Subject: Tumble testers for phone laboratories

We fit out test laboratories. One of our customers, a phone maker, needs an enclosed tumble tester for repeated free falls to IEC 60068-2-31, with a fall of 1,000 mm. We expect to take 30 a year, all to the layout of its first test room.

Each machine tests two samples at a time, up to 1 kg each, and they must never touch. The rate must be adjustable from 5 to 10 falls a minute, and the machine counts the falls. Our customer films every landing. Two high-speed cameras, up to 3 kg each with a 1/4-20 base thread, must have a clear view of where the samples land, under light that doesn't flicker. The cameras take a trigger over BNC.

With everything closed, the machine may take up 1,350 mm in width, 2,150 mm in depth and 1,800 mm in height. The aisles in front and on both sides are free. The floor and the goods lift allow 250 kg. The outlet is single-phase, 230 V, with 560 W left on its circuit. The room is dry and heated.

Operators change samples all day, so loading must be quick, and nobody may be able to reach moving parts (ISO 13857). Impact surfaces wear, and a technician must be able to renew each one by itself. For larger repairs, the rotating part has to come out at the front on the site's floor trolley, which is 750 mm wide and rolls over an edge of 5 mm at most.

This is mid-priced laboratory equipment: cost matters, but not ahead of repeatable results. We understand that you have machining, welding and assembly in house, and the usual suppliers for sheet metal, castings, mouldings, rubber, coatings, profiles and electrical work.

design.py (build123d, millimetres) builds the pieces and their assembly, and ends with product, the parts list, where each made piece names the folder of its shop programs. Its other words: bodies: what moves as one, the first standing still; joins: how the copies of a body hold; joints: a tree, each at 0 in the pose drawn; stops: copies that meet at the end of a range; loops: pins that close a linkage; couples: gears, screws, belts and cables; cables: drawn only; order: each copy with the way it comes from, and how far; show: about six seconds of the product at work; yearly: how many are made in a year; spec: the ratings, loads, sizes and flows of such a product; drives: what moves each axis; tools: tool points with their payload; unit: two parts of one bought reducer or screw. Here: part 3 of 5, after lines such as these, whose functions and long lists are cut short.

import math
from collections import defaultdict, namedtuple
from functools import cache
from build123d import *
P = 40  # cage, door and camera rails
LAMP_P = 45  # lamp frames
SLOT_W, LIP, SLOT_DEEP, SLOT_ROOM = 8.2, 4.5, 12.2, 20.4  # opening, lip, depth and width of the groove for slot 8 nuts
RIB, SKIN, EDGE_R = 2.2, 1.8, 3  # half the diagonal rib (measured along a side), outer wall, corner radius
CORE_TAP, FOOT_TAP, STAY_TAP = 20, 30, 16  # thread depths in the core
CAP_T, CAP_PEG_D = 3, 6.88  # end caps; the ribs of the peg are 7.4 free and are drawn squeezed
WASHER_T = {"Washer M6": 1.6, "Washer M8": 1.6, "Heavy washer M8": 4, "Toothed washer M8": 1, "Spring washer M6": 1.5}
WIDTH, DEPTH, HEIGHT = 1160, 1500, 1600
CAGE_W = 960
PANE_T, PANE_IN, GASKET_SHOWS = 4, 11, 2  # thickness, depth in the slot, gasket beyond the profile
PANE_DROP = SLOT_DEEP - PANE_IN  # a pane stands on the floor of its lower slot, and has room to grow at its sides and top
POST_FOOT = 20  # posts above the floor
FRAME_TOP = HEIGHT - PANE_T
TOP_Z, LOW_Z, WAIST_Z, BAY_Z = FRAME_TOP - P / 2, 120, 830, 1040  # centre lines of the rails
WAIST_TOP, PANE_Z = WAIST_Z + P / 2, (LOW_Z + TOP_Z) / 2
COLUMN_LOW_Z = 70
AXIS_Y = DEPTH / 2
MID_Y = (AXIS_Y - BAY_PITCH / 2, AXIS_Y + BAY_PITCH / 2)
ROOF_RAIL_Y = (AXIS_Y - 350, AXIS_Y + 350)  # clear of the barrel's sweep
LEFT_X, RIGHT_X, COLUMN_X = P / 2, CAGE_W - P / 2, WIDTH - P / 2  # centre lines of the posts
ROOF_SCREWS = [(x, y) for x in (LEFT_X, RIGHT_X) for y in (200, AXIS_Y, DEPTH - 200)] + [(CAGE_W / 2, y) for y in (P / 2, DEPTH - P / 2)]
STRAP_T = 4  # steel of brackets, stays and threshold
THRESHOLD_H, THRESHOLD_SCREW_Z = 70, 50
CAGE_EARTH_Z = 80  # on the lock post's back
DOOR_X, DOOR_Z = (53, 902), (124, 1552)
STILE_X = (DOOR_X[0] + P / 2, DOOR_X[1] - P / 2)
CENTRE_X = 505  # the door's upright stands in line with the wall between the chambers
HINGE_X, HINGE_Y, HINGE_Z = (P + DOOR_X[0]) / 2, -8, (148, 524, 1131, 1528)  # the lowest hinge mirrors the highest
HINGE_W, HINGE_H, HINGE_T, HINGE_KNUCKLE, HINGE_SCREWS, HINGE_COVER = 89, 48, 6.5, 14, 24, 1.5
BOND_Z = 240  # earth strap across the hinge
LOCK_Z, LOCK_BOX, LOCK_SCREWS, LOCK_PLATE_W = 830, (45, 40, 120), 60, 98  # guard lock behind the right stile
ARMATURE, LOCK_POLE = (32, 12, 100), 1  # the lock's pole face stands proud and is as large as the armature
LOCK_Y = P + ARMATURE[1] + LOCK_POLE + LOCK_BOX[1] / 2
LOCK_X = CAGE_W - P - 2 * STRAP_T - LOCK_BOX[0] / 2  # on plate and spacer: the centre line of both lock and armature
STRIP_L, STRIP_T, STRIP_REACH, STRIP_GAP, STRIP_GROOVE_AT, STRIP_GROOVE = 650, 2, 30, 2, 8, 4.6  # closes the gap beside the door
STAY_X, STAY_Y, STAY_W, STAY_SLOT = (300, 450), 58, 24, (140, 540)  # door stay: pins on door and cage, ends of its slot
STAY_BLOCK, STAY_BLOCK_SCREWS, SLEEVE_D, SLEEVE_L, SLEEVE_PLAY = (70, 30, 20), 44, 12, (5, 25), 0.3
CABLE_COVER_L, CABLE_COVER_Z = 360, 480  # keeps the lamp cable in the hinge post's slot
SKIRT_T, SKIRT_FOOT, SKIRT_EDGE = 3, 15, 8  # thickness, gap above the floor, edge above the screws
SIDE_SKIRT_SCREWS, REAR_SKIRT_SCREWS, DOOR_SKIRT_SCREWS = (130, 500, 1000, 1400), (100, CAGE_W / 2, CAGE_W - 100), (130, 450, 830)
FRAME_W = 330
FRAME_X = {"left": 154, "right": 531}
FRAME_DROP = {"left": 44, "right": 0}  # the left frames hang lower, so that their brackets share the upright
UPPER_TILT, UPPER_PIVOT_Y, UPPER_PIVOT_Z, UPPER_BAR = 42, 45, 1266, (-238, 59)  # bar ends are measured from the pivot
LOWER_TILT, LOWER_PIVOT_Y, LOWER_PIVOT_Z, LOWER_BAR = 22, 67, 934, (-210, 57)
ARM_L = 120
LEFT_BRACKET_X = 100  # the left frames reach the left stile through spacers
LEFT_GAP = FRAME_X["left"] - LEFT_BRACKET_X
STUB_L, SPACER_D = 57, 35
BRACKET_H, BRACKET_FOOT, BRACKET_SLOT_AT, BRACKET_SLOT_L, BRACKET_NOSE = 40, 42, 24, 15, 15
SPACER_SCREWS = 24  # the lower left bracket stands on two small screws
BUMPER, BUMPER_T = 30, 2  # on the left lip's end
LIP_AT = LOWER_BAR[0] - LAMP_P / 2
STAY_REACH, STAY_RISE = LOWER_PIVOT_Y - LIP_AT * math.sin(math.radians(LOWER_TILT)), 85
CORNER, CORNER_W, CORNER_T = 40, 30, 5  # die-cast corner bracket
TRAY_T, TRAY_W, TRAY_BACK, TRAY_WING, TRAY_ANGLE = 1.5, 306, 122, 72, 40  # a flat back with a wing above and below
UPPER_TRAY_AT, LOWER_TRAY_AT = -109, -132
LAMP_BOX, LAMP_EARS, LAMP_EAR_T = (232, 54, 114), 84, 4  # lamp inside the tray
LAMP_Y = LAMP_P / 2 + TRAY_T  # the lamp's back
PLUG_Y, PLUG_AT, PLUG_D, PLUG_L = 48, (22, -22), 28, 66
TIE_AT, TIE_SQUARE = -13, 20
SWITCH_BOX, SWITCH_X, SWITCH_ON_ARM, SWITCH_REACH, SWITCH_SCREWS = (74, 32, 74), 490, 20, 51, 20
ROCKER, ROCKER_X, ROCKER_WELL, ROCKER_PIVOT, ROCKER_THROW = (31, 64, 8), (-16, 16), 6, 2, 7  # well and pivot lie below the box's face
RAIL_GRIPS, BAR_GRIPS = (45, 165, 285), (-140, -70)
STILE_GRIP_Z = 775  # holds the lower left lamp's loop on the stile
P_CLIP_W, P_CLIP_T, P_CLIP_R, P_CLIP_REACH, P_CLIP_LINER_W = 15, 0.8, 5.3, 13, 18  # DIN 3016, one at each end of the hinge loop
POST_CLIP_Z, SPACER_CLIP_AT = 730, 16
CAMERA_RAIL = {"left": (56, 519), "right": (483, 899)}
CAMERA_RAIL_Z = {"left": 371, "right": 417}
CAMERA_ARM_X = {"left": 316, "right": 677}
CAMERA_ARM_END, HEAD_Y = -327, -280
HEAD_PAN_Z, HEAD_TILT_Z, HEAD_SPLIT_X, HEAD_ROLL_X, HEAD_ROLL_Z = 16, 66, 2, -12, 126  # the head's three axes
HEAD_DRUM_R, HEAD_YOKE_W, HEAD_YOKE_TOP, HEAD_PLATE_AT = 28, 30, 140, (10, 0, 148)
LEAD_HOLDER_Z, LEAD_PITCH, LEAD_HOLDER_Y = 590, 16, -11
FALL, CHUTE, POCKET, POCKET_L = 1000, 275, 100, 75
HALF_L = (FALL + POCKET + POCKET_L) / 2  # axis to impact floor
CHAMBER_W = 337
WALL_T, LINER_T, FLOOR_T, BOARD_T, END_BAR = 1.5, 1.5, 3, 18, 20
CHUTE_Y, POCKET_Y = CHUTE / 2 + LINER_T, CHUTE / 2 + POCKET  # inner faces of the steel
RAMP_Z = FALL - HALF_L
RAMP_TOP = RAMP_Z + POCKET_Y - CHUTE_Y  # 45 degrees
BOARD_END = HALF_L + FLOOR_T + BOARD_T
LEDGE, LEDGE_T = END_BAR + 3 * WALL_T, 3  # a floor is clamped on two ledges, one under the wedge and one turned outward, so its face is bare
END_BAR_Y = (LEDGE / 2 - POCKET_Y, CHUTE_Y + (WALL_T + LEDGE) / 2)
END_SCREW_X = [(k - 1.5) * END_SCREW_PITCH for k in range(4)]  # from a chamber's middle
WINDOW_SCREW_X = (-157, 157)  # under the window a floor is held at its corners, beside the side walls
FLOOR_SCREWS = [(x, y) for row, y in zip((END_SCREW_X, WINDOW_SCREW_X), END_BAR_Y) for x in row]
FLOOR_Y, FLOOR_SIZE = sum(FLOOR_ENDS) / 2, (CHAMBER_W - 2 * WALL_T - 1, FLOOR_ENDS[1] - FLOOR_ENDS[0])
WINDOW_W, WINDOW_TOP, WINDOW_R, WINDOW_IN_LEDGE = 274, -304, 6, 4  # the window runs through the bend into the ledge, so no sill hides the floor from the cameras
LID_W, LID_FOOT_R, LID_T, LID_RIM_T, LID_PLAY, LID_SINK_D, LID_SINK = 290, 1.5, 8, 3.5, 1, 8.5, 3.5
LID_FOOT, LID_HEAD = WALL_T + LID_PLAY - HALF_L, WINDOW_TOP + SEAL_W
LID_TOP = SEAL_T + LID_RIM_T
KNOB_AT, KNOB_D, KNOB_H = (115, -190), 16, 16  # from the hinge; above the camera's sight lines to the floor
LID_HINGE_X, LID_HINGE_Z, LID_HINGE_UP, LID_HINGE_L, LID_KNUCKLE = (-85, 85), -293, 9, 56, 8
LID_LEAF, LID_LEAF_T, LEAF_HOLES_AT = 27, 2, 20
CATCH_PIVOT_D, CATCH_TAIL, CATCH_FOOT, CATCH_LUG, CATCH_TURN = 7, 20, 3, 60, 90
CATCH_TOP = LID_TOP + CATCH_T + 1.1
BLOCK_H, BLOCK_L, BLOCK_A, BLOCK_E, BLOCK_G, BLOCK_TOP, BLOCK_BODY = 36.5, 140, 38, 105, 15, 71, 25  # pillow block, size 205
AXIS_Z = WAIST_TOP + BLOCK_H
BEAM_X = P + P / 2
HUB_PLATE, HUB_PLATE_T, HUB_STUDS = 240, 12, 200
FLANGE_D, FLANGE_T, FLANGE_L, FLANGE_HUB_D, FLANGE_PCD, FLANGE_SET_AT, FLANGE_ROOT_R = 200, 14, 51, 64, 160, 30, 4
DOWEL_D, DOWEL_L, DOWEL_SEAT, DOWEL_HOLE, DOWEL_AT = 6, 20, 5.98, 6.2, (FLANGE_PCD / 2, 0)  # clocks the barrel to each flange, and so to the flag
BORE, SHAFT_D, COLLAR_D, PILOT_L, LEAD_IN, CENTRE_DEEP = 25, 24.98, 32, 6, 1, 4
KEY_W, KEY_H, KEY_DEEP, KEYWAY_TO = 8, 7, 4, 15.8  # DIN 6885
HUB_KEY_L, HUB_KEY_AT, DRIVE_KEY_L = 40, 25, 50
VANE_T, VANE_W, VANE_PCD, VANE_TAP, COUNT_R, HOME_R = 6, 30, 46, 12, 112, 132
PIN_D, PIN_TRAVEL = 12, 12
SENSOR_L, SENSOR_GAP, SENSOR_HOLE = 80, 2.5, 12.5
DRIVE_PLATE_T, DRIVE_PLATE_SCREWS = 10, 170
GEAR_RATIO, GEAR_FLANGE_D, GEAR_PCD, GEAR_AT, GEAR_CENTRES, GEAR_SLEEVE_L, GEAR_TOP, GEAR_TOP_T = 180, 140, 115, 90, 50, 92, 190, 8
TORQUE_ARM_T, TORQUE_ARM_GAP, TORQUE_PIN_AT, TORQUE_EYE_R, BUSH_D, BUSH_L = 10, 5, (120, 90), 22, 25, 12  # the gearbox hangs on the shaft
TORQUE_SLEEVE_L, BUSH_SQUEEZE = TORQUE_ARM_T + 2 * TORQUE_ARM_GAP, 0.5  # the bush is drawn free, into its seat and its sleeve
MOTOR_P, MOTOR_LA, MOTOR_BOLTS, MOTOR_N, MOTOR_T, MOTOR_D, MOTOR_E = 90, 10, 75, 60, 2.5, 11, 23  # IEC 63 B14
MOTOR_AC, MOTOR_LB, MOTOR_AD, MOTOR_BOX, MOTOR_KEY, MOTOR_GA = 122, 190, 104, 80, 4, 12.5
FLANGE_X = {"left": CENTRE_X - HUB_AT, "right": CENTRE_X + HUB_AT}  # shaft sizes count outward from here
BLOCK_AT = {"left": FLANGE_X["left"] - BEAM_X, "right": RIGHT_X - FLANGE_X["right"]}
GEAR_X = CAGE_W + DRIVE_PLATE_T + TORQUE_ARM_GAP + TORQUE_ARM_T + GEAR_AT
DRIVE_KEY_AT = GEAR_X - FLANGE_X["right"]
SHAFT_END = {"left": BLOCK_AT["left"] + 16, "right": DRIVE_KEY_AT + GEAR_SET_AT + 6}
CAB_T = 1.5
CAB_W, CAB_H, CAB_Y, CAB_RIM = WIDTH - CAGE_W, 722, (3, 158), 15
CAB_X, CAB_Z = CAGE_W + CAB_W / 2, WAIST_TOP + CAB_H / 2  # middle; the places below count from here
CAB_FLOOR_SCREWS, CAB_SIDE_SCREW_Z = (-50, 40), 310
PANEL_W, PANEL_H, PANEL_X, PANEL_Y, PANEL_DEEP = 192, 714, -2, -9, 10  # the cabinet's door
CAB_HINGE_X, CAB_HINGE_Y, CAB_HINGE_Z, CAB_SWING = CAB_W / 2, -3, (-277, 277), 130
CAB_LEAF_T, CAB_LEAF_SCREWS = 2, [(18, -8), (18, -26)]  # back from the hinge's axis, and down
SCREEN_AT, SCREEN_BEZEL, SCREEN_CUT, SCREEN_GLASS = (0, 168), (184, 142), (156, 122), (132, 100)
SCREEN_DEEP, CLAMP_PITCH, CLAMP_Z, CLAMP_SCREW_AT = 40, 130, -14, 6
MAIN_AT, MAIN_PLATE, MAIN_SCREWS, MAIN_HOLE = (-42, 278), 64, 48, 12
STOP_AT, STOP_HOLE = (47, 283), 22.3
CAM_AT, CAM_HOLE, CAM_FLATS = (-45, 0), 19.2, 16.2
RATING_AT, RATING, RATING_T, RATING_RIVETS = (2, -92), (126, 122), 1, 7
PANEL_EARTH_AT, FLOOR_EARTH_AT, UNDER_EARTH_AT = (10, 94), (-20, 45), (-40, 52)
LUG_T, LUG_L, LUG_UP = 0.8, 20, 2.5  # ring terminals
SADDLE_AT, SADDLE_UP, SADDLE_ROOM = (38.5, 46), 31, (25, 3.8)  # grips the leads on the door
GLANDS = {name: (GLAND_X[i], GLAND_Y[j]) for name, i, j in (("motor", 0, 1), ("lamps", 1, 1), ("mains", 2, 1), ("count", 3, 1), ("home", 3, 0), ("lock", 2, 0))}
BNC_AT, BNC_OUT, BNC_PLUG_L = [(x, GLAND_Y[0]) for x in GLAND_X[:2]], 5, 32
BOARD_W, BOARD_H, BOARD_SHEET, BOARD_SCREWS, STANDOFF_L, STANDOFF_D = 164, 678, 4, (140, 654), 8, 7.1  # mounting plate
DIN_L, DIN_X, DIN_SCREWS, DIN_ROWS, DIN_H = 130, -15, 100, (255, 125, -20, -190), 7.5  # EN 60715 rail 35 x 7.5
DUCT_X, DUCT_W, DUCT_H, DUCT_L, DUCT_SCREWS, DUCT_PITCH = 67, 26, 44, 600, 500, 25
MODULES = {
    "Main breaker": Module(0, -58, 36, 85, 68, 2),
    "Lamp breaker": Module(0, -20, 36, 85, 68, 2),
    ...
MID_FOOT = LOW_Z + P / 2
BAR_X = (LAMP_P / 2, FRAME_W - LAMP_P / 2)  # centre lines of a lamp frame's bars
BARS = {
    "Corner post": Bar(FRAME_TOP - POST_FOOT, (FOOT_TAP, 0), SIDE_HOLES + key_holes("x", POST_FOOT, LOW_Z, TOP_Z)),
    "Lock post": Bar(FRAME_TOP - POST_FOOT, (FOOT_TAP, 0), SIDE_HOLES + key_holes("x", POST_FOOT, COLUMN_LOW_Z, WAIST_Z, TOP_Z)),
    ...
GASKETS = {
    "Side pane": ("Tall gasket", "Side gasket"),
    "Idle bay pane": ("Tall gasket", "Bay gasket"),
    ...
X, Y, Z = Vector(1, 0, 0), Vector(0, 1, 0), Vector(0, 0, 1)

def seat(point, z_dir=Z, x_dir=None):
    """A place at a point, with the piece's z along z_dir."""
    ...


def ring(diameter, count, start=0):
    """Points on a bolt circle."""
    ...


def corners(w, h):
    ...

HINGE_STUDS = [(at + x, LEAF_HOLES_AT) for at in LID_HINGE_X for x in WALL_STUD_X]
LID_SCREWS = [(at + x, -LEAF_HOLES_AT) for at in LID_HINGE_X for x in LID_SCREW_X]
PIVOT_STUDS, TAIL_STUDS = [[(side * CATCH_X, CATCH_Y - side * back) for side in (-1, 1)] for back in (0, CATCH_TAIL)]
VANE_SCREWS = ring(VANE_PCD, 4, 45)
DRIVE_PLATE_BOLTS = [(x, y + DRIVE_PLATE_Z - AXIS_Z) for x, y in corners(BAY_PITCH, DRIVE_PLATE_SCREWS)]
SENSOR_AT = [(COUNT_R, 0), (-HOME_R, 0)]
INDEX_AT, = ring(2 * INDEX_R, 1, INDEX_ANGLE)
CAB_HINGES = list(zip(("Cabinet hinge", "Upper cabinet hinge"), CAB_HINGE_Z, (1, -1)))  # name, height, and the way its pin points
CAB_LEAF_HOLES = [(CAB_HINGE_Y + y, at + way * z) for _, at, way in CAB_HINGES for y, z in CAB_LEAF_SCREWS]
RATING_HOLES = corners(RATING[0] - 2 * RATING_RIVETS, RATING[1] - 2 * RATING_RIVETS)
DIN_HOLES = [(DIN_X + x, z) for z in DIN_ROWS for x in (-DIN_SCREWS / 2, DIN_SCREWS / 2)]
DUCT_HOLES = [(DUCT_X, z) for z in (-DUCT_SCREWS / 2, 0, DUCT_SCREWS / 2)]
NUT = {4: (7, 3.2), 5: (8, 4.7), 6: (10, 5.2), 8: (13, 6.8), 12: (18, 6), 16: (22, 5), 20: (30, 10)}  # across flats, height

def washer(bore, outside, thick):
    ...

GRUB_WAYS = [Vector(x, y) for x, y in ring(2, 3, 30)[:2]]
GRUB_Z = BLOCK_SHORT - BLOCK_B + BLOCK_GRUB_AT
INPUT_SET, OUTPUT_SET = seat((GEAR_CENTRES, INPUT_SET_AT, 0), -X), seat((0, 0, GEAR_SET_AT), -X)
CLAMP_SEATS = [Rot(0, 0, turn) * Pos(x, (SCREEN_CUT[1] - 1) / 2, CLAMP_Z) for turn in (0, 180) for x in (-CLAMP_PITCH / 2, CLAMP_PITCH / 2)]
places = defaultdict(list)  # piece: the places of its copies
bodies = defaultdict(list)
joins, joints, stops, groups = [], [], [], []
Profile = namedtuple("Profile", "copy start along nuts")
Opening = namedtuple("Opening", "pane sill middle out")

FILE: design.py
class Job:
    """A sub-assembly: its own coordinates, the body that it moves with, and the steps that build it."""

    def __init__(self, body="frame", at=Location(), steps=None):
        self.body, self.at, self.steps = body, at, [] if steps is None else steps

    def moved(self, place):
        return Job(self.body, self.at * place, self.steps)

    def aside(self):
        return Job(self.body, self.at)

    def point(self, *p):
        return (self.at * Pos(*p)).position

    def way(self, direction):
        return self.point(Vector(direction)) - self.at.position

    def place(self, piece, place, body=None):
        places[piece].append(self.at * place)
        copy = f"{piece}-{len(places[piece])}"
        bodies[body or self.body].append(copy)
        return copy

    def step(self, copies, way=None, travel=60, **more):
        """way: the direction that the copies come from, or a list of moves from their place outward."""
        if isinstance(way, list):
            more["path"] = [tuple(self.way(move)) for move in way]
        elif way:
            more.update({"from": tuple(self.way(way)), "travel": travel})
        self.steps.append({"put": copies, **more})

    def put(self, piece, place, way=None, travel=60, body=None, join=None):
        """One copy, coming from way. join: (kind, copies that it is joined to)."""
        copy = self.place(piece, place, body)
        self.step([copy], way, travel)
        if join:
            joins.extend([copy, other, join[0]] for other in join[1:])
        return copy

    def unit(self, parts, place, way=None, travel=60):
        """The parts of one bought unit, each (piece, body) or (piece, body, place in the unit), put in together."""
        copies = [self.place(piece, place * (own[0] if own else Location()), body) for piece, body, *own in parts]
        self.step(copies, way, travel)
        return copies

    def fasten(self, piece, points, normal, travel=30, join=None):
        """Screws, nuts or washers that all come in along their axis."""
        copies = [self.place(piece, seat(p, normal)) for p in points]
        self.step(copies, normal, travel)
        if join:
            joins.extend([copy, join[1], join[0]] for copy in copies)
        return copies

    def take(self, name, job, way=None, travel=60, **more):
        """Fits a sub-assembly that was built aside."""
        groups.append({"group": name, "steps": job.steps})
        self.step(["@" + name], way, travel, **more)

    def profile(self, name, start, along, way=None, travel=60):
        """A profile, loaded beforehand with its slot nuts and core screws; their heads slide into the slots of its neighbours."""
        bar, start, loaded = BARS[name], Vector(start), self.aside()
        copy = loaded.put(name, seat(start, along, -Z if along == X else X))
        nuts = []
        loaded.step(nuts, along, bar.length + 20)
        for depth, end, out in zip(bar.taps, (start, start + along * bar.length), (-along, along)):
            if depth == CORE_TAP:
                loaded.fasten("Screw M8x20", [end + out * LIP], out)
        self.take(copy, loaded, way, travel)
        return Profile(copy, self.point(start), self.way(along), nuts)

    def slot_screw(self, profile, point, normal, clamped, screw, away=None, way=None, washer=None):
        """A screw through what lies on a profile's face, into a slot nut whose long end points away."""
        point, size = Vector(point), "M6" if "M6" in screw else "M8"
        if washer:
            self.put(washer, seat(point + normal * clamped, normal), way or normal, 15, body_of(profile.copy))
            clamped += WASHER_T[washer]
        toward = self.way(away) if away and abs(self.way(away).dot(profile.along)) > 0.9 else profile.along
        profile.nuts.append(Job(self.body).place(f"Slot nut {size}", seat(self.point(point - normal * LIP), self.way(normal), toward), body_of(profile.copy)))
        copy = self.place(screw, seat(point + normal * clamped, normal), body_of(profile.copy))
        self.step([copy], way or normal, clamped + 20)
        return copy

    def washered(self, piece, washer, points, normal, travel=30):
        """Screws or nuts, each on its washer."""
        self.fasten(washer, points, normal, 20)
        return self.fasten(piece, [Vector(p) + normal * WASHER_T[washer] for p in points], normal, travel)

    def strap(self, profile, point, normal, away=None):
        """Screws a steel strap to a profile. The teeth of washer and nut cut through paint and anodising, which locks and earths the joint."""
        self.slot_screw(profile, point, normal, STRAP_T, "Screw M8x16", away, washer="Toothed washer M8")

    def cap(self, profile, end, out):
        size = BARS[profile.copy.rpartition("-")[0]].size
        return self.put(f"End cap {size}", seat(end, out), out, 15, join=("press", profile.copy))

    def corner(self, heel, first, first_normal, second, second_normal):
        """A corner bracket between two faces; a face without a profile has a tapped hole."""
        heel = Vector(heel)
        self.put("Corner bracket", seat(heel, first_normal.cross(second_normal), first_normal), (first_normal + second_normal).normalized(), 50)
        for profile, normal, away in ((first, first_normal, second_normal), (second, second_normal, first_normal)):
            way = [normal * 25, (normal + away) * 40]
            if profile:
                self.slot_screw(profile, heel + away * CORNER / 2, normal, CORNER_T, "Screw M8x16", away, way)
            else:
                self.put("Screw M8x16", seat(heel + away * CORNER / 2 + normal * CORNER_T, normal), way)

    def clips(self, profile, points, normal, piece="Cable clip"):
        copies = [Job(self.body).place(piece, seat(self.point(point), self.way(normal), profile.along)) for point in points]
        self.step(copies, normal, 30)
        joins.extend([copy, profile.copy, "snap"] for copy in copies)

    def p_clip(self, profile, point, normal, toward):
        """A lined clip that a screw draws tight on a cable; its loop lies beside the slot."""
        self.unit([("P-clip", None), ("P-clip liner", None)], seat(point, normal, toward.cross(normal)), normal, 20)
        self.slot_screw(profile, point, normal, 2 * P_CLIP_T, "Screw M6x12", washer="Washer M6")

    def glaze(self, name, sill, middle, out, way, travel):
        """A bare pane, slid loosely into the slots round it; its weight rests on the floor of the sill's slot."""
        self.put(name, seat(Vector(middle) + out * (SLOT_W / 2 - PANE_T) - Z * PANE_DROP, out, Z.cross(out)), way, travel, join=("rests", sill.copy))
        return Opening(name, sill, Vector(middle), out)

    def wedge(self, opening, uprights, head):
        """Once the frame round a pane is screwed tight, a strip is thumbed in along each edge from inside; it presses the pane on the outer lips."""
        for strip, profiles in zip(GASKETS[opening.pane], (uprights, (opening.sill, head))):
            for profile in profiles:
                core = profile.start + profile.along * (opening.middle - profile.start).dot(profile.along)
                inward = (opening.middle - core).normalized()
                self.put(strip, seat(core + inward * P / 2, inward, inward.cross(opening.out)), [inward * 12, -opening.out * 30], join=("snap", profile.copy))

    def foot(self, x, y):
        stand = self.aside()
        copy = stand.put("Levelling foot", Pos(x, y))
        stand.fasten("Nut M8", [(x, y, POST_FOOT - NUT[8][1])], Z, 40)
        self.take(copy, stand, -Z, 40)


def body_of(copy):
    return next(body for body, copies in bodies.items() if copy in copies)


def hinge(name, on, at, axis, **more):
    joints.append({"name": name, "type": "hinge", "on": on, "moves": name, "at": tuple(at), "axis": tuple(axis), **more})


machine = Job()


# ---------------------------------------------------------------- cage
def build_side(x, out):
    """Low rail, leg, middle bay and top rail of one side."""
    side, drive = machine.aside(), out == X
    low = side.profile("Low side rail", (x, P, LOW_Z), Y)
    side.profile("Leg", (x, AXIS_Y, POST_FOOT), Z, -Y, AXIS_Y)
    side.foot(x, AXIS_Y)
    posts = [side.profile("Drive post" if drive else "Idle post", (x, y, MID_FOOT), Z, way, AXIS_Y) for y, way in zip(MID_Y, (-Y, Y))]
    seat_rail = None
    if drive:
        low_bay = side.glaze("Low drive pane", low, (x, AXIS_Y, (LOW_Z + WAIST_Z) / 2), out, Z, HEIGHT)
        seat_rail, bay_rail = [side.profile("Drive rail", (x, MID_Y[0] + P / 2, z), Y, Z, HEIGHT - z) for z in (WAIST_Z, BAY_Z)]
        side.wedge(low_bay, posts, seat_rail)
        bay = side.glaze("Top drive pane", bay_rail, (x, AXIS_Y, (BAY_Z + TOP_Z) / 2), out, Z, HEIGHT - BAY_Z)
    else:
        bay = side.glaze("Idle bay pane", low, (x, AXIS_Y, PANE_Z), out, Z, HEIGHT)
    top = side.profile("Top side rail", (x, P, TOP_Z), Y, -Y, DEPTH)
    side.wedge(bay, posts, top)
    machine.take("right side" if drive else "left side", side, out if drive else None)
    return posts, low, top, seat_rail


def close_side(x, out, posts, low, top, names):
    """Each side pane is slid in between the rails, and a corner post comes down over its edge."""
    ends = []
    for name, post, y, way in zip(names, posts, (P / 2, DEPTH - P / 2), (-Y, Y)):
        opening = machine.glaze("Side pane", low, (x, (y + post.start.Y) / 2, PANE_Z), out, way, AXIS_Y)
        ends.append(machine.profile(name, (x, y, POST_FOOT), Z, Z, HEIGHT))
        machine.wedge(opening, (post, ends[-1]), top)
    return ends


idle_posts, left_low, left_top, _ = build_side(LEFT_X, -X)
drive_posts, right_low, right_top, drive_seat = build_side(RIGHT_X, X)
for y, way in zip(ROOF_RAIL_Y, (-Y, Y)):
    machine.profile("Cross rail", (P, y, TOP_Z), X, way, 500)
hinge_post, left_rear = close_side(LEFT_X, -X, idle_posts, left_low, left_top, ("Corner post", "Corner post"))
lock_post, right_rear = close_side(RIGHT_X, X, drive_posts, right_low, right_top, ("Lock post", "Corner post"))
earth_post = lock_post._replace(nuts=[])  # its nut comes up the slot from below
machine.step(earth_post.nuts, -Z, 90)
rear_low = machine.profile("Cross rail", (P, DEPTH - P / 2, LOW_Z), X, Z, HEIGHT)
rear = machine.glaze("Rear pane", rear_low, (CAGE_W / 2, DEPTH - P / 2, PANE_Z), Y, Z, HEIGHT)
front_top, rear_top = [machine.profile("Cross rail", (P, y, TOP_Z), X, Z) for y in (P / 2, DEPTH - P / 2)]
machine.wedge(rear, (left_rear, right_rear), rear_top)
for x, y in corners(CAGE_W - P, DEPTH - P):
    machine.foot(CAGE_W / 2 + x, DEPTH / 2 + y)
machine.put("Ring terminal", seat((RIGHT_X, P, CAGE_EARTH_Z), Y, -Z), Y, 20)
machine.slot_screw(earth_post, (RIGHT_X, P, CAGE_EARTH_Z), Y, LUG_T, "Screw M6x12")

beam = machine.profile("Bearing beam", (BEAM_X, MID_Y[0] - P / 2, WAIST_Z), Y, X)
for post, y, out in zip(idle_posts, MID_Y, (-Y, Y)):
    machine.slot_screw(post, (P, y, WAIST_Z), X, P, "Cap screw M8x55", washer="Heavy washer M8")
    machine.cap(beam, Vector(BEAM_X, y, WAIST_Z) + out * P / 2, out)

# ---------------------------------------------------------------- control column
column = machine.aside()
column_post = column.profile("Column post", (COLUMN_X, P / 2, POST_FOOT), Z)
column_sill = column.profile("Column low rail", (CAGE_W, P / 2, COLUMN_LOW_Z), X, Z, WAIST_Z)
column_rail = column.profile("Column top rail", (CAGE_W, P / 2, WAIST_Z), X, -X)
column_front = column.glaze("Column pane", column_sill, ((RIGHT_X + COLUMN_X) / 2, P / 2, (COLUMN_LOW_Z + WAIST_Z) / 2), -Y, -X, CAB_W)
column.put("Slot cover", seat((CAB_X - CAP_T / 2, 0, WAIST_Z), -Y), -Y, 20, join=("snap", column_rail.copy))
column.foot(COLUMN_X, P / 2)
machine.take("column", column, Z, HEIGHT)
machine.wedge(column_front, (lock_post, column_post), column_rail)
machine.cap(column_rail, (WIDTH - CAP_T, P / 2, WAIST_Z), X)
cabinet_post = lock_post._replace(nuts=[])  # its nut follows the column down the same slot
machine.step(cabinet_post.nuts, Z, 120)

machine.put("Threshold", Pos(CAGE_W / 2, P / 2), -Y)
for post, x, normal in ((hinge_post, P, X), (lock_post, CAGE_W - P, -X)):
    machine.strap(post, (x, P / 2, THRESHOLD_SCREW_Z), normal)
machine.put("Roof", Pos(CAGE_W / 2, DEPTH / 2, FRAME_TOP), Z)
for (x, y), rail in zip(ROOF_SCREWS, [left_top] * 3 + [right_top] * 3 + [front_top, rear_top]):
    machine.slot_screw(rail, (x, y, FRAME_TOP), Z, PANE_T, "Screw M6x16", washer="Washer M6")

# ---------------------------------------------------------------- barrel
ENDS = (Location(), Rot(180, 0, 0))  # the barrel repeats every half turn
LID_SWING = 180 - math.degrees(math.asin((LID_TOP + KNOB_H - 2 * LID_HINGE_UP) / (-KNOB_AT[1] - KNOB_D / 2)))  # until its knob meets the wall


def lid_job(job, end):
    """Coordinates on a chute wall's outer face, below the lid's hinge pin."""
    return job.moved(end * seat((CHAMBER_W / 2, -CHUTE_Y - WALL_T, LID_HINGE_Z), -Y))


def build_lid(job, wall):
    """Lid, seal, wiper, knob, two friction hinges and two turn catches. The lid is screwed to its leaves, so that a scratched one can be changed."""
    number = len(places["Lid"]) + 1
    lid_body, catch_bodies = f"lid {number}", [f"catch {number}{letter}" for letter in "ab"]
    hung = Job(lid_body, job.at)
    lid = hung.put("Lid", Pos(0, 0, LID_TOP) * Rot(0, 180, 0))
    seal = hung.put("Lid seal", Location(), -Z, 20, join=("glue", lid))
    hung.put("Lid wiper", Pos(0, LID_FOOT - LID_HINGE_Z, LID_TOP), -Y, 20, join=("glue", lid))
    leaves = [hung.unit([("Lid wall leaf", "barrel"), ("Lid leaf", lid_body)], Pos(x, 0), Z, 20) for x in LID_HINGE_X]
    knob = hung.put("Lid knob", Pos(*KNOB_AT, LID_TOP), Z, 20)
    hung.fasten("Screw M4x12", [(x, y, LID_TOP - LID_T + LID_SINK) for x, y in (*LID_SCREWS, KNOB_AT)], -Z)
    hung.fasten("Lock nut M4", [(x, y, LID_TOP + LID_LEAF_T) for x, y in LID_SCREWS], Z)
    job.take(lid_body, hung, Z, 40)
    job.fasten("Lock nut M4", [(x, y, LID_LEAF_T) for x, y in HINGE_STUDS], Z)
    for body, at, turn in zip(catch_bodies, PIVOT_STUDS, (-90, 90)):
        base, wing = job.unit([("Catch base", "barrel"), ("Catch wing", body, Pos(0, 0, LID_TOP))], Pos(*at) * Rot(0, 0, turn), Z, 30)
        hinge(body, "barrel", job.point(*at, LID_TOP), job.way(-Z), range=[0, CATCH_TURN], holds_by=[base, wing])
        stops.extend({"joint": body, "at": angle, "between": [wing, base]} for angle in (0, CATCH_TURN))
    job.fasten("Lock nut M4", [*[(x, y, CATCH_TOP) for x, y in PIVOT_STUDS], *[(x, y, CATCH_FOOT) for x, y in TAIL_STUDS]], Z)
    # the lid's weight asks 1.15 N m at most, and its hinges hold 1.6
    hinge(lid_body, "barrel", job.point(0, 0, LID_HINGE_UP), job.way(-X), range=[0, LID_SWING], after=dict.fromkeys(catch_bodies, CATCH_TURN), holds_by=leaves[0])
    stops.extend({"joint": lid_body, "at": angle, "between": [copy, wall]} for angle, copy in ((0, seal), (LID_SWING, knob)))


def press_studs(job, sheet, name, points, z):
    """Clinch studs, pressed in before the sheet is welded; their heads lie flush at z."""
    studs = [job.place(name, Pos(x, y, z)) for x, y in points]
    job.step(studs, -Z, 35)
    joins.extend([stud, sheet, "press"] for stud in studs)


def build_chute_wall(job, end, way):
    sheet = job.aside()
    wall = sheet.put("Chute wall", end)
    press_studs(lid_job(sheet, end), wall, "Stud M4x10", HINGE_STUDS + TAIL_STUDS, -WALL_T)
    press_studs(lid_job(sheet, end), wall, "Stud M4x20", PIVOT_STUDS, -WALL_T)
    for x in WINDOW_SCREW_X:
        sheet.moved(end).put("Nut block", Pos(CHAMBER_W / 2 + x, -END_BAR_Y[1], WALL_T - HALF_L), -Y, 30, join=("weld", wall))
    strip = sheet.moved(end * Pos(CHAMBER_W / 2, END_BAR_Y[0], HALF_L - LEDGE_T)).aside()
    ledge = strip.put("Pocket ledge", Location())
    strip.fasten("Clinch nut M6", [(x, 0, 0) for x in END_SCREW_X], -Z, 10, ("press", ledge))
    sheet.moved(end).take(ledge, strip, Y)
    joins.append([ledge, wall, "weld"])
    job.take(wall, sheet, way, 120)
    return wall


def weld_chamber(job, out):
    """Two side walls and two chute walls, TIG-welded along their four corners, and the hub's pad on the side that faces out."""
    sides = [job.put("Side wall", seat((x, 0, 0), X), way) for x, way in ((0, None), (CHAMBER_W - WALL_T, X))]
    walls = [build_chute_wall(job, end, way) for end, way in zip(ENDS, (-Y, Y))]
    joins.extend([wall, side, "weld"] for wall in walls for side in sides)
    hub = job.moved(seat(X * CHAMBER_W / 2 + out * CHAMBER_W / 2, out)).aside()
    pad = hub.put("Hub pad", Location())
    press_studs(hub, pad, "Stud M6x30", corners(HUB_STUDS, HUB_STUDS), 0)
    job.take(pad, hub, out)
    joins.extend([pad, sheet, "weld"] for sheet in (sides[out == X], *walls))
    return walls


def line_chamber(job, walls):
    middle, ramp = CHAMBER_W / 2, Vector(0, 1, 1).normalized()
    for end, wall in zip(ENDS, walls):
        half = job.moved(end)
        half.put("Chute liner", seat((middle, -CHUTE_Y, (RAMP_Z - 2 + WINDOW_TOP) / 2), Y), Z, FALL, join=("glue", wall))
        half.put("Ramp liner", seat((middle, -(CHUTE_Y + POCKET_Y) / 2, (RAMP_Z + RAMP_TOP) / 2), ramp), [Y * 30, Z * 250], join=("glue", wall))
        half.put("Pocket wedge", Pos(middle, -POCKET_Y, HALF_L), [Y * 30, Z * 120], join=("glue", wall))
        build_lid(lid_job(job, end), wall)


def shaft_job(side):
    out = X if side == "right" else -X
    return Job("barrel", seat((FLANGE_X[side], AXIS_Y, AXIS_Z), out, Z.cross(out)))

def build_stub(side, shaft):
    """A stub shaft with its keyed flange and its pillow block; the drive side also carries the flag."""
    job, key_floor = shaft_job(side), BORE / 2 - KEY_DEEP
    job.put(shaft, Location())
    job.put("Hub key", seat((key_floor, 0, HUB_KEY_AT), X, Z), X, 20)
    job.put("Barrel flange", Location(), -Z, 70)
    job.fasten("Set screw M6x16", [(key_floor + KEY_H + 16, 0, FLANGE_SET_AT)], X)
    if side == "right":
        job.put("Flag", Pos(0, 0, FLANGE_L), Z, 240)
        job.fasten("Flag screw M6x16", [(x, y, FLANGE_L + VANE_T) for x, y in VANE_SCREWS], Z, 20)
    job.unit([("Pillow block", "frame"), ("Bearing outer ring", "frame"), ("Bearing inner ring", "barrel")], Pos(0, 0, BLOCK_AT[side]), Z, SHAFT_END[side])
    for way in GRUB_WAYS:
        job.put("Set screw M6x6", seat(way * (SHAFT_D / 2 + 6) + Z * (BLOCK_AT[side] + GRUB_Z), way, Z), way, 10)
    return job


def bolt_flange(side):
    Job("barrel", shaft_job(side).at, machine.steps).fasten("Cap screw M8x25", [(x, y, FLANGE_T) for x, y in ring(FLANGE_PCD, 6, 30)], Z, 28)


def bolt_block(rail, x, aside):
    for y in (AXIS_Y - BLOCK_E / 2, AXIS_Y + BLOCK_E / 2):
        machine.slot_screw(rail, (x, y, WAIST_TOP), Z, BLOCK_G, "Cap screw M8x30", way=[Z * 110, aside], washer="Heavy washer M8")


# Both chambers are stitch-welded to each other in a jig that holds the hub pads in line, and coated as one.
barrel = Job("barrel", Pos(CENTRE_X, AXIS_Y, AXIS_Z))
chambers, chute_walls = [barrel.moved(Pos(x, 0)) for x in (-CHAMBER_W, 0)], []
for name, chamber, out in zip(("left chamber", "right chamber"), chambers, (-X, X)):
    jig = chamber.aside()
    chute_walls.append(weld_chamber(jig, out))
    barrel.take(name, jig, X if out == X else None)
joins.extend([left, right, "weld"] for left, right in zip(*chute_walls))
for chamber, walls in zip(chambers, chute_walls):
    line_chamber(chamber, walls)
# The index pin locks the barrel before a floor is changed: with both floors off one end it is 65 N m out of balance, more than the clutch holds.
for end in ENDS:
    half = barrel.moved(end)
    for middle in (-CHAMBER_W / 2, CHAMBER_W / 2):
        half.put("Impact plate", Pos(middle, FLOOR_Y, HALF_L), Z)
        half.put("Backing board", Pos(middle, FLOOR_Y, HALF_L + FLOOR_T), Z)
        for bar, y in zip(("End bar", "Window bar"), END_BAR_Y):
            half.put(bar, Pos(middle, y, BOARD_END + END_BAR / 2), Z)
        half.washered("Screw M6x50", "Spring washer M6", [(middle + x, y, BOARD_END + END_BAR) for x, y in FLOOR_SCREWS], Z, 60)
for side in ("left", "right"):
    hub = Job("barrel", shaft_job(side).at, barrel.steps)
    plate = hub.put("Hub plate", Pos(0, 0, -HUB_PLATE_T), Z)
    hub.washered("Lock nut M6", "Washer M6", [(x, y, 0) for x, y in corners(HUB_STUDS, HUB_STUDS)], Z)
    hub.fasten("Hub dowel", [(*DOWEL_AT, -HUB_PLATE_T)], Z, join=("press", plate))

# The barrel is changed the same way back, with the drive left in place: idle stub off, barrel to the left and out through the door.
SIDE_STEP = 16  # clears the shaft's pilot, the dowel and the hub's studs
machine.take("drive stub", build_stub("right", "Drive shaft"), -X, 350)
bolt_block(drive_seat, RIGHT_X, X * 60)
machine.take("barrel", barrel, [-X * SIDE_STEP, -Y * 1100])
bolt_flange("right")
machine.take("idle stub", build_stub("left", "Idle shaft"), [-X * SIDE_STEP, Z * 260, X * (SIDE_STEP + 3), -Y * 1100])
bolt_flange("left")
bolt_block(beam, BEAM_X, -Y * DEPTH)
hinge("barrel", "frame", (CENTRE_X, AXIS_Y, AXIS_Z), -X)

# ---------------------------------------------------------------- drive plate, and the gearmotor, which hangs on the shaft
drive = Job("frame", seat((CAGE_W, AXIS_Y, AXIS_Z), X, Y))
GEARBOX = Pos(0, 0, GEAR_X - CAGE_W)
MOTOR = GEARBOX * seat((GEAR_CENTRES, GEAR_TOP, 0), -Y, Z)
SENSOR_Z = FLANGE_X["right"] + FLANGE_L + VANE_T + SENSOR_GAP - CAGE_W
TORQUE_ARM_Z = DRIVE_PLATE_T + TORQUE_ARM_GAP
bay = drive.aside()
bay.put("Drive plate", Location())
bay.fasten("Proximity switch", [(x, y, SENSOR_Z) for x, y in SENSOR_AT], Z, 100)
bay.fasten("Sensor nut", [(x, y, DRIVE_PLATE_T) for x, y in SENSOR_AT], Z)
bay.fasten("Sensor nut", [(x, y, 0) for x, y in SENSOR_AT], -Z, 70)
bay.fasten("Sensor plug", [(x, y, SENSOR_Z + SENSOR_L) for x, y in SENSOR_AT], Z)
plunger, index_pin = bay.unit([("Index plunger", "frame"), ("Index pin", "index pin")], Pos(*INDEX_AT, DRIVE_PLATE_T), Z, 70)
bay.fasten("Plunger nut", [(*INDEX_AT, 0)], -Z, 60)
machine.take("drive plate", bay, X, 240)  # a shim round the shaft centres it until its screws are tight
# The knob lies outside the cage. Let go, the pin springs through the flag and bears 720 N at most; started against it, the drive slips
# its clutch, and the controller stops it for want of counts.
joints.append({"name": "index pin", "type": "slide", "on": "frame", "moves": "index pin", "at": tuple(bay.point(*INDEX_AT, 0)), "axis": tuple(-X), "range": [0, PIN_TRAVEL], "holds_by": [plunger, index_pin]})
stops.append({"joint": "index pin", "at": PIN_TRAVEL, "between": [index_pin, plunger]})
for y, z in DRIVE_PLATE_BOLTS:
    machine.slot_screw(drive_posts[y > 0], (CAGE_W, AXIS_Y + y, AXIS_Z + z), X, DRIVE_PLATE_T, "Cap screw M8x25", washer="Heavy washer M8")
Job("barrel", shaft_job("right").at, machine.steps).put("Drive key", seat((BORE / 2 - KEY_DEEP, 0, DRIVE_KEY_AT), X, Z), X, 20)
gearbox, *_ = drive.unit([("Gearbox housing", "frame"), ("Gearbox output", "barrel"), ("Gearbox input", "motor")], GEARBOX)
drive.unit([("Motor housing", "frame"), ("Motor brake", "frame"), ("Motor cowl", "frame"), ("Motor shaft", "motor")], MOTOR, Y, 40)
for x, y in ring(MOTOR_BOLTS, 4, 45):
    drive.moved(MOTOR).put("Cap screw M5x16", Pos(x, y, GEAR_TOP_T), [Z * 20, Vector(2 * x, 2 * y)])
drive.put("Set screw M6x6", GEARBOX * INPUT_SET * Pos(0, 0, MOTOR_GA - MOTOR_D / 2 + 6), -X, 100, "motor")
torque_arm = drive.put("Torque arm", Pos(0, 0, TORQUE_ARM_Z), -Z)
drive.fasten("Sunk screw M8x20", [(x, y, TORQUE_ARM_Z) for x, y in ring(GEAR_PCD, 4, 45)], -Z)
drive.fasten("Torque bush", [(*TORQUE_PIN_AT, TORQUE_ARM_Z + (TORQUE_ARM_T - BUSH_L) / 2)], Z, join=("press", torque_arm))
machine.take("gearmotor", drive, X, 240)
fitted = Job("frame", drive.at, machine.steps)
fitted.put("Set screw M6x12", GEARBOX * OUTPUT_SET * Pos(0, 0, SHAFT_D / 2 + 12), -X, 60, "barrel")
fitted.put("Gearbox cover", GEARBOX, Z, 40, join=("press", gearbox))  # it clips over a bead that is not drawn
fitted.fasten("Torque sleeve", [(*TORQUE_PIN_AT, DRIVE_PLATE_T)], Z)
fitted.washered("Pin screw M8x40", "Washer M8", [(*TORQUE_PIN_AT, DRIVE_PLATE_T + TORQUE_SLEEVE_L)], Z, 50)
fitted.put("Nut M8", seat((*TORQUE_PIN_AT, 0), -Z), [-Z * 60, -X * DEPTH])
hinge("motor", "frame", drive.moved(MOTOR).point(0, 0, 0), Z)

# ---------------------------------------------------------------- control cabinet
def earth_point(job, sheet):
    """A stud welded on a sheet, with its terminal. Gives the place where the wire leaves."""
    job.put("Earth stud", Location(), Z, 20, join=("weld", sheet))
    job.put("Ring terminal", Pos(0, 0, 1), Z, 20)
    job.put("Nut M6", Pos(0, 0, 1 + LUG_T), Z, 20)
    return job.point(0, -LUG_L, 1 + LUG_UP)


cabinet = Job("frame", Pos(CAB_X, 0, CAB_Z))
shell = cabinet.put("Cabinet shell", Location())
cabinet.fasten("Clinch nut M4", [(CAB_W / 2 - CAB_T, y, z) for y, z in CAB_LEAF_HOLES], -X, 40, ("press", shell))
standoffs = [cabinet.place("Standoff M5", seat((x, CAB_Y[1], z), -Y)) for x, z in corners(*BOARD_SCREWS)]
cabinet.step(standoffs, Y, 20)
joins.extend([standoff, shell, "press"] for standoff in standoffs)
cabinet_floor = cabinet.put("Cabinet floor", Pos(0, 0, -CAB_H / 2), -Z, join=("weld", shell))
cabinet_top = cabinet.put("Cabinet top", Pos(0, 0, CAB_H / 2 - CAB_T), Z, join=("weld", shell))
cabinet.put("Cabinet rim", seat((0, CAB_Y[0] + CAB_T, 0), -Y), -Y, join=("weld", shell, cabinet_floor, cabinet_top))
gland_plate = cabinet.moved(Pos(0, 0, -CAB_H / 2))
under_earth = earth_point(gland_plate.moved(seat((*UNDER_EARTH_AT, 0), -Z, Y)), cabinet_floor)
floor_earth = earth_point(gland_plate.moved(Pos(*FLOOR_EARTH_AT, CAB_T) * Rot(0, 0, 90)), cabinet_floor)
gland_plate.fasten("Cable gland", [(*at, 0) for at in GLANDS.values()], -Z)
gland_plate.fasten("Gland nut", [(*at, CAB_T) for at in GLANDS.values()], Z, 15)
bnc_sockets = gland_plate.fasten("BNC socket", [(*at, 0) for at in BNC_AT], -Z)
gland_plate.fasten("BNC nut", [(*at, CAB_T) for at in BNC_AT], Z, 15)
machine.take("cabinet", cabinet, X, 60)
for x in CAB_FLOOR_SCREWS:
    machine.slot_screw(column_rail, (CAB_X + x, P / 2, WAIST_TOP), Z, CAB_T, "Screw M6x12", way=[Z * 40, -Y * 60])
machine.slot_screw(cabinet_post, (CAGE_W, P / 2, CAB_Z + CAB_SIDE_SCREW_Z), X, CAB_T, "Screw M6x12", way=[X * 40, -Y * 60])

board = cabinet.moved(seat((0, CAB_Y[1] - STANDOFF_L, 0), -Y)).aside()
board.put("Mounting plate", Location())
din_rails = [board.put("DIN rail", Pos(DIN_X, z, BOARD_SHEET), Z) for z in DIN_ROWS]
board.fasten("Screw M4x6", [(x, z, BOARD_SHEET + 1) for x, z in DIN_HOLES], Z)
for name, unit in MODULES.items():
    board.put(name, Pos(unit.x, DIN_ROWS[unit.row], BOARD_SHEET + DIN_H), Z, 120, join=("snap", din_rails[unit.row]))
board.put("Cable duct", Pos(DUCT_X, 0, BOARD_SHEET), Z)
board.fasten("Screw M4x6", [(x, z, BOARD_SHEET + 1.5) for x, z in DUCT_HOLES], Z, 60)
machine.take("mounting plate", board, -Y, 220)
Job("frame", board.at, machine.steps).fasten("Screw M5x10", [(x, z, BOARD_SHEET) for x, z in corners(*BOARD_SCREWS)], Z)

panel = Job("cabinet door", cabinet.at * seat((0, PANEL_Y, 0), -Y))
pan = panel.put("Cabinet door", Pos(PANEL_X, 0))
hinge_eyes = [Job(panel.body, cabinet.at, panel.steps).put(f"{name} eye", Pos(CAB_HINGE_X, CAB_HINGE_Y, z), X, join=("weld", pan)) for name, z, _ in CAB_HINGES]
panel_earth = earth_point(panel.moved(seat((*PANEL_EARTH_AT, -CAB_T), -Z, -X)), pan)
panel.put("Cable clamp", seat((*SADDLE_AT, -CAB_T), -Z), -Z, join=("glue", pan))
panel.put("Rating plate", Pos(*RATING_AT), Z)
panel.fasten("Plate rivet", [(RATING_AT[0] + x, RATING_AT[1] + y, RATING_T) for x, y in RATING_HOLES], Z)
panel.put("Door gasket", Pos(PANEL_X, 0, -CAB_T), -Z, join=("glue", pan))
screen, glass = panel.unit([("Touch panel", None), ("Touch glass", None, Pos(0, 2, 4))], Pos(*SCREEN_AT), Z)
joins.append([glass, screen, "glue"])
for place in CLAMP_SEATS:
    clamp = panel.moved(Pos(*SCREEN_AT) * place)
    clamp.put("Panel clamp", Location(), [Y * 6, -Z * 60], join=("press", screen))  # it hooks into the panel's side
    clamp.fasten("Screw M4x20", [(0, CLAMP_SCREW_AT, -CLAMP_Z - CAB_T - 20)], -Z, 60)
panel.put("Main switch body", Pos(*MAIN_AT), -Z)
_, disc = panel.unit([("Main switch plate", None), ("Main switch disc", "main switch")], Pos(*MAIN_AT), Z)
panel.put("Main switch grip", Pos(*MAIN_AT), Z, 30, "main switch", ("press", disc))
panel.fasten("Screw M4x16", [(MAIN_AT[0] + x, MAIN_AT[1] + y, 3.5) for x, y in corners(MAIN_SCREWS, MAIN_SCREWS)], Z)
panel.unit([("Stop body", None), ("Stop head", "stop button")], Pos(*STOP_AT), Z)
panel.put("Stop contacts", Pos(*STOP_AT), -Z)
panel.put("Cam lock barrel", Pos(*CAM_AT), Z)
panel.put("Cam lock nut", Pos(*CAM_AT), -Z)
panel.put("Cam lock plug", Pos(*CAM_AT), -Z, body="cabinet lock")
CAB_HINGE = cabinet.point(CAB_HINGE_X, CAB_HINGE_Y, 0)
machine.take("cabinet door", panel, [X * 7, -Y * 100])
fitted = Job("frame", cabinet.at, machine.steps)
hinge_pins = [fitted.put(f"{name} pin", Pos(CAB_HINGE_X, CAB_HINGE_Y, z), [-Z * way * 14, X * 30]) for name, z, way in CAB_HINGES]
fitted.fasten("Screw M4x8", [(CAB_W / 2 + CAB_LEAF_T, y, z) for y, z in CAB_LEAF_HOLES], X)
hinge("cabinet lock", "cabinet door", panel.point(*CAM_AT), -Y, range=[0, 90])
hinge("main switch", "cabinet door", panel.point(*MAIN_AT), Y, range=[-90, 0])
hinge("cabinet door", "frame", CAB_HINGE, Z, range=[0, CAB_SWING], after={"cabinet lock": 90})
stops.extend({"joint": "cabinet door", "at": angle, "between": [hinge_eyes[0], hinge_pins[0]]} for angle in (0, CAB_SWING))
joints.append({"name": "stop button", "type": "slide", "on": "cabinet door", "moves": "stop button", "at": tuple(panel.point(*STOP_AT)), "axis": tuple(Y), "range": [0, 5]})

# ---------------------------------------------------------------- door
lock = Job("frame", seat((CAGE_W - P, P / 2, LOCK_Z), -X, Y))
lock.put("Lock plate", Location())
lock.put("Lock spacer", Pos(LOCK_Y - P / 2, 0, STRAP_T), Z)
lock.put("Guard lock", Pos(LOCK_Y - P / 2, 0, 2 * STRAP_T) * Rot(0, 0, 180), Z)
lock.fasten("Screw M5x16", [(LOCK_Y - P / 2, z, 0) for z in (-LOCK_SCREWS / 2, LOCK_SCREWS / 2)], -Z)
machine.take("guard lock", lock, -X)
for z in (LOCK_Z - LOCK_SCREWS / 2, LOCK_Z + LOCK_SCREWS / 2):
    machine.strap(lock_post, (CAGE_W - P, P / 2, z), -X)
for way in (-1, 1):
    machine.put("Gap strip", seat((CAGE_W - P, P / 2, LOCK_Z + way * (ARMATURE[2] / 2 + 5 + STRIP_L / 2)), -X, Z), -X, 15, join=("snap", lock_post.copy))
machine.put("Cable cover", seat((0, P / 2, CABLE_COVER_Z), -X, Z), -X, 20, join=("snap", hinge_post.copy))
machine.p_clip(hinge_post, (0, P / 2, POST_CLIP_Z), -X, -Y)


def stay_block(job, rail, x, z):
    """A block behind a rail. Gives the middle of its tapped hole."""
    job.put("Stay block", Pos(x, P + STAY_BLOCK[1] / 2, z), Y)
    for side in (-1, 1):
        job.slot_screw(rail, (x + side * STAY_BLOCK_SCREWS / 2, P, z), Y, STAY_BLOCK[1], "Cap screw M6x40")
    return Vector(x, STAY_Y, z)


def stay_pin(job, face, out, length, screw):
    """A sleeve that a screw clamps on its block; the stay turns or slides on it."""
    sleeve, = job.fasten(f"Stay sleeve {length}", [face], out, 40)
    job.washered(screw, "Washer M8", [face + out * length], out, 50)
    return sleeve


cage_pin_at = stay_block(machine, front_top, STAY_X[1], TOP_Z) - Z * STAY_BLOCK[2] / 2

door = Job("door")
door_sill = door.profile("Door rail", (DOOR_X[0] + P, P / 2, DOOR_Z[0] + P / 2), X)
upright = door.profile("Door upright", (CENTRE_X, P / 2, DOOR_Z[0] + P), Z, X, 450)
door_head = door.profile("Door rail", (DOOR_X[0] + P, P / 2, DOOR_Z[1] - P / 2), X, -X, 450)
door_lights = [door.glaze(name, door_sill, ((x + CENTRE_X) / 2, P / 2, sum(DOOR_Z) / 2), -Y, way, 450) for name, x, way in zip(("Left door pane", "Right door pane"), STILE_X, (-X, X))]
left_stile, right_stile = [door.profile("Door stile", (x, P / 2, DOOR_Z[0]), Z, Z, HEIGHT) for x in STILE_X]
for light, stile in zip(door_lights, (left_stile, right_stile)):
    door.wedge(light, (stile, upright), door_head)
door.put("Lock armature", seat((LOCK_X, P, LOCK_Z), Y), Y)
for z in (LOCK_Z - LOCK_SCREWS / 2, LOCK_Z + LOCK_SCREWS / 2):
    door.slot_screw(right_stile, (STILE_X[1], P, z), Y, 5.5, "Cap screw M6x16")
door_pin_at = stay_block(door, door_head, STAY_X[0], DOOR_Z[1] - P / 2) + Z * STAY_BLOCK[2] / 2
door_stay = door.put("Door stay", Pos(door_pin_at), Z, body="door stay")
stay_pin(door, door_pin_at, Z, SLEEVE_L[0], "Pin screw M8x20")
door.put("Door skirt", seat((0, P + SKIRT_T, 0), -Y), Y)
for x in DOOR_SKIRT_SCREWS:
    door.slot_screw(door_sill, (x, P, DOOR_Z[0] + P / 2), Y, SKIRT_T, "Screw M6x16", washer="Washer M6")
machine.take("door", door, -Y, 100)
door = Job("door", steps=machine.steps)  # from here on, the door hangs in the cage
for z in HINGE_Z:
    leaves = door.unit([("Hinge post leaf", "frame"), ("Hinge door leaf", "door")], Pos(HINGE_X, HINGE_Y, z), -Y)
    for leaf, profile, x in zip(leaves, (hinge_post, left_stile), (LEFT_X, STILE_X[0])):
        for way in (-Z, Z):
            door.slot_screw(profile, Vector(x, 0, z) + way * HINGE_SCREWS / 2, -Y, HINGE_T, "Sunk screw M8x18", Z if z < WAIST_Z else -Z)
        door.put("Hinge cover", seat((x, -HINGE_T, z), -Y), -Y, 20, body_of(leaf), ("press", leaf))
cage_pin = stay_pin(machine, cage_pin_at, -Z, SLEEVE_L[1], "Pin screw M8x40")
for profile, x in ((hinge_post, LEFT_X), (left_stile, STILE_X[0])):
    door.put("Ring terminal", seat((x, 0, BOND_Z), -Y, -X), -Y, 20, body_of(profile.copy))
    door.slot_screw(profile, (x, 0, BOND_Z), -Y, LUG_T, "Screw M6x12")


# ---------------------------------------------------------------- lamp frames: x runs from a frame's left face, z up its bars from the pivot, y toward the barrel
def frame_job(side, tilt, pivot_y, pivot_z):
    return Job("door", Pos(FRAME_X[side], -pivot_y, pivot_z - FRAME_DROP[side]) * Rot(-tilt, 0, 0))


def fit_lamp(job, bars, tray_at):
    """Tray and lamp, held behind the bars by the same four screws. Gives the places of the two plugs' outlets."""
    job.put("Tray", Pos(FRAME_W / 2, LAMP_P / 2, tray_at), Y)
    lens = seat((0, LAMP_BOX[1] - 4, 0), Y)
    job.unit([("Lamp housing", None), ("Lamp lens", None, lens)], Pos(FRAME_W / 2, LAMP_Y, tray_at), Y)
    for bar, x in zip(bars, BAR_X):
        for z in (-LAMP_EARS / 2, LAMP_EARS / 2):
            job.slot_screw(bar, (x, LAMP_P / 2, tray_at + z), Y, TRAY_T + LAMP_EAR_T, "Screw M6x16")
    sockets = [Vector((FRAME_W - LAMP_BOX[0]) / 2, PLUG_Y, tray_at + z) for z in PLUG_AT]
    job.fasten("Lamp plug", sockets, -X, 20)
    return [job.point(socket - X * PLUG_L) for socket in sockets]


def hang_frame(name, job, side, bars, brackets, stays=()):
    """Two brackets on the frame's pivot, then the frame onto the door's uprights."""
    # the frame is aimed at the impact floor once, when it is fitted; toothed washers lock its screws
    plumb, pivot = Job("door", steps=job.steps), job.point(0, 0, 0)
    uprights = (left_stile, upright) if side == "left" else (upright, right_stile)
    for bar, bracket, face, out in zip(bars, brackets, (0, FRAME_W), (-X, X)):
        gap = LEFT_GAP if side == "left" and face == 0 else 0
        plumb.put(bracket, seat((pivot.X + face - gap, 0, pivot.Z), out.cross(-Y), out), out)
        job.slot_screw(bar, (face, 0, 0), out, gap + STRAP_T, "Cap screw M8x70" if gap else "Screw M8x16", -Z, washer="Toothed washer M8")
    door.take(name, job, -Y, 150)
    for post, point in stays:
        door.strap(post, point, -Y)
    for post, bracket in zip(uprights, brackets):
        foot = Vector(post.start.X, 0, pivot.Z)
        if bracket == "Spacer bracket":
            for way in (-Z, Z):
                door.slot_screw(post, foot + way * SPACER_SCREWS / 2, -Y, STRAP_T, "Screw M6x16", way, washer="Washer M6")
        else:
            door.strap(post, foot, -Y)


def build_lower_frame(side):
    job, gap = frame_job(side, LOWER_TILT, LOWER_PIVOT_Y, LOWER_PIVOT_Z), LEFT_GAP if side == "left" else 0
    lip = job.profile(f"{side.title()} lip", (-gap, 0, LIP_AT), X)
    bars = [job.profile("Lower lamp bar", (x, 0, LOWER_BAR[0]), Z, out, 120) for x, out in zip(BAR_X, (-X, X))]
    job.cap(lip, (FRAME_W, 0, LIP_AT), X)
    job.put("Tie bar", Pos(FRAME_W / 2, 0, TIE_AT), -Y)
    for bar, x, inward in zip(bars, BAR_X, (X, -X)):
        job.corner(Vector(x, 0, TIE_AT + TIE_SQUARE / 2) + inward * LAMP_P / 2, bar, inward, None, Z)
        job.cap(bar, (x, 0, LOWER_BAR[1]), Z)
    outlets = fit_lamp(job, bars, LOWER_TRAY_AT)
    if gap:
        job.p_clip(job.profile("Lower spacer", (-gap, 0, 0), X, -X), (SPACER_CLIP_AT - gap, 0, -LAMP_P / 2), -Z, -Y)
        job.clips(bars[1], [(FRAME_W, 0, z) for z in BAR_GRIPS], X, "Cable grip")
        job.put("Bumper", seat((BUMPER / 2 - gap, -LAMP_P / 2, LIP_AT - (LAMP_P - BUMPER) / 2 + EDGE_R), -Y), -Y, 20, join=("glue", lip.copy))
    lip_end = job.point(-gap, 0, LIP_AT)
    Job("door", steps=job.steps).put("Lip stay", seat((lip_end.X, 0, lip_end.Z - STAY_RISE), Z, -X), -X)
    job.washered("Screw M8x16", "Toothed washer M8", [(-gap - STRAP_T, 0, LIP_AT)], -X)
    foot = (left_stile, (STILE_X[0], 0, lip_end.Z - STAY_RISE)) if gap else (upright, (CENTRE_X, 0, lip_end.Z - STAY_RISE))
    hang_frame(f"lower {side} frame", job, side, bars, ("Spacer bracket" if gap else "Lower bracket", "Lower bracket"), [foot])
    return outlets


ARM_Z, ARM_FRONT = UPPER_BAR[0] - LAMP_P / 2, CAP_T - LAMP_P / 2
RAIL_Y = ARM_FRONT + ARM_L + LAMP_P / 2
SWITCH_EYE = frame_job("left", UPPER_TILT, UPPER_PIVOT_Y, UPPER_PIVOT_Z).point(FRAME_W, SWITCH_ON_ARM, ARM_Z)
SWITCH_BACK = Vector(SWITCH_X, SWITCH_EYE.Y - SWITCH_REACH, SWITCH_EYE.Z)


def build_upper_frame(side):
    job, bars = frame_job(side, UPPER_TILT, UPPER_PIVOT_Y, UPPER_PIVOT_Z), []
    rail, plumb = job.profile("Lamp cross rail", (0, RAIL_Y, ARM_Z), X), Job("door", steps=job.steps)
    for x, out in zip(BAR_X, (-X, X)):
        arm = job.profile("Lamp arm", (x, ARM_FRONT, ARM_Z), Y, out)
        bars.append(job.profile("Upper lamp bar", (x, 0, UPPER_BAR[0]), Z, -Y))
        job.cap(arm, (x, ARM_FRONT, ARM_Z), -Y)
        job.cap(bars[-1], (x, 0, UPPER_BAR[1]), Z)
        job.cap(rail, Vector(x, RAIL_Y, ARM_Z) + out * LAMP_P / 2, out)
        job.corner(Vector(x, ARM_FRONT + ARM_L, ARM_Z) - out * LAMP_P / 2, arm, -out, rail, -Y)
    outlets = fit_lamp(job, bars, UPPER_TRAY_AT)
    job.clips(rail, [(x, RAIL_Y, ARM_Z + LAMP_P / 2) for x in (RAIL_GRIPS if side == "left" else RAIL_GRIPS[:1])], Z, "Cable grip")
    if side == "left":
        job.clips(rail, [(x, RAIL_Y + LAMP_P / 2, ARM_Z) for x in RAIL_GRIPS], Y, "Cable grip")
        pivot = job.point(0, 0, 0)
        plumb.put("Spacer disc", seat(pivot, -X), -X)
        stub = plumb.profile("Upper spacer", (LEFT_BRACKET_X + LAMP_P / 2, pivot.Y, pivot.Z - STUB_L / 2), Z, -X)
        plumb.cap(stub, (LEFT_BRACKET_X + LAMP_P / 2, pivot.Y, pivot.Z + STUB_L / 2), Z)
        plumb.put("Switch bracket", Pos(SWITCH_EYE.X, SWITCH_BACK.Y, SWITCH_EYE.Z), X)
        job.strap(arm, (FRAME_W, SWITCH_ON_ARM, ARM_Z), X)
        rockers = [("Lamp switch rocker", f"{pair} rocker", Pos(x, 0, SWITCH_BOX[1] - ROCKER_PIVOT)) for pair, x in zip(("left", "right"), ROCKER_X)]
        plumb.unit([("Lamp switch box", None), *rockers], seat(SWITCH_BACK, -Y), -Y)
        for _, body, pivot_at in rockers:
            hinge(body, "door", (seat(SWITCH_BACK, -Y) * pivot_at).position, X, range=[0, ROCKER_THROW])
        plumb.fasten("Screw M4x12", [(SWITCH_EYE.X + BRACKET_SLOT_AT, SWITCH_BACK.Y + STRAP_T, SWITCH_EYE.Z + z) for z in (-SWITCH_SCREWS / 2, SWITCH_SCREWS / 2)], Y, 15)
    hang_frame(f"upper {side} frame", job, side, bars, ("Upper bracket", "Upper bracket"))
    return outlets


lower_outlets = {side: build_lower_frame(side) for side in ("right", "left")}
upper_outlets = {side: build_upper_frame(side) for side in ("right", "left")}
door.clips(left_stile, [(STILE_X[0], 0, STILE_GRIP_Z)], -Y, "Cable grip")


# ---------------------------------------------------------------- camera mounts
def build_camera_mount(side):
    """The left arm butts on its rail and the right arm hangs under its rail, so that both heads stand level with each other."""
    job, (start, end), z, x = door.aside(), CAMERA_RAIL[side], CAMERA_RAIL_Z[side], CAMERA_ARM_X[side]
    rail = job.profile(f"{side.title()} camera rail", (start, -P / 2, z), X)
    arm_z = z if side == "left" else z - P
    if side == "left":
        arm = job.profile("Left camera arm", (x, CAMERA_ARM_END, arm_z), Y, X, 250)
        after_arm = rail._replace(nuts=[])  # its nut follows the arm along the same slot
        job.step(after_arm.nuts, X, 250)
        for carrier, out in ((rail, -X), (after_arm, X)):
            job.corner(Vector(x, -P, z) + out * P / 2, carrier, -Y, arm, out)
    else:
        arm = job.profile("Right camera arm", (x, CAMERA_ARM_END, arm_z), Y, -Z)
        job.cap(arm, (x, -CAP_T, arm_z), Y)
        for out in (-X, X):
            job.corner(Vector(x, -P / 2, z - P / 2) + out * P / 2, rail, -Z, arm, out)
    job.cap(arm, (x, CAMERA_ARM_END, arm_z), -Y)
    job.cap(rail, (start, -P / 2, z), -X)
    job.cap(rail, (end, -P / 2, z), X)
    job.slot_screw(arm, (x, HEAD_Y, arm_z + P / 2), Z, 0, "Head stud")
    head, pan, tilt, roll = job.moved(Pos(x, HEAD_Y, arm_z + P / 2)), f"{side} pan", f"{side} tilt", f"{side} roll"
    parts = head.unit([("Head base", None), ("Head pan", pan), ("Head yoke", tilt), ("Head platform", roll), ("Camera plate", roll, Pos(HEAD_PLATE_AT))], Location(), Z)
    hinge(pan, "door", head.point(0, 0, HEAD_PAN_Z), Z, holds_by=parts[0:2])
    hinge(tilt, pan, head.point(HEAD_SPLIT_X, 0, HEAD_TILT_Z), -X, range=[-30, 90], holds_by=parts[1:3])
    hinge(roll, tilt, head.point(HEAD_ROLL_X, 0, HEAD_ROLL_Z), -Y, range=[0, 90], holds_by=parts[2:4])
    door.take(f"{side} camera mount", job, -Y)
    up = -Z if side == "left" else Z
    for post, slot in (((left_stile, STILE_X[0]), (upright, CENTRE_X)) if side == "left" else ((upright, CENTRE_X), (right_stile, STILE_X[1]))):
        door.corner(Vector(slot, 0, z) + up * P / 2, post, -Y, rail, up)


for side in ("left", "right"):
    build_camera_mount(side)
holder = door.put("Lead holder", seat((CENTRE_X, 0, LEAD_HOLDER_Z), -Y, Z), -Y, 30, join=("snap", upright.copy))
PARKED = [Vector(CENTRE_X + x, LEAD_HOLDER_Y, LEAD_HOLDER_Z + 6) for x in (-LEAD_PITCH / 2, LEAD_PITCH / 2)]
door.fasten("BNC plug", PARKED, -Z, 30, ("press", holder))  # they clip in by hand
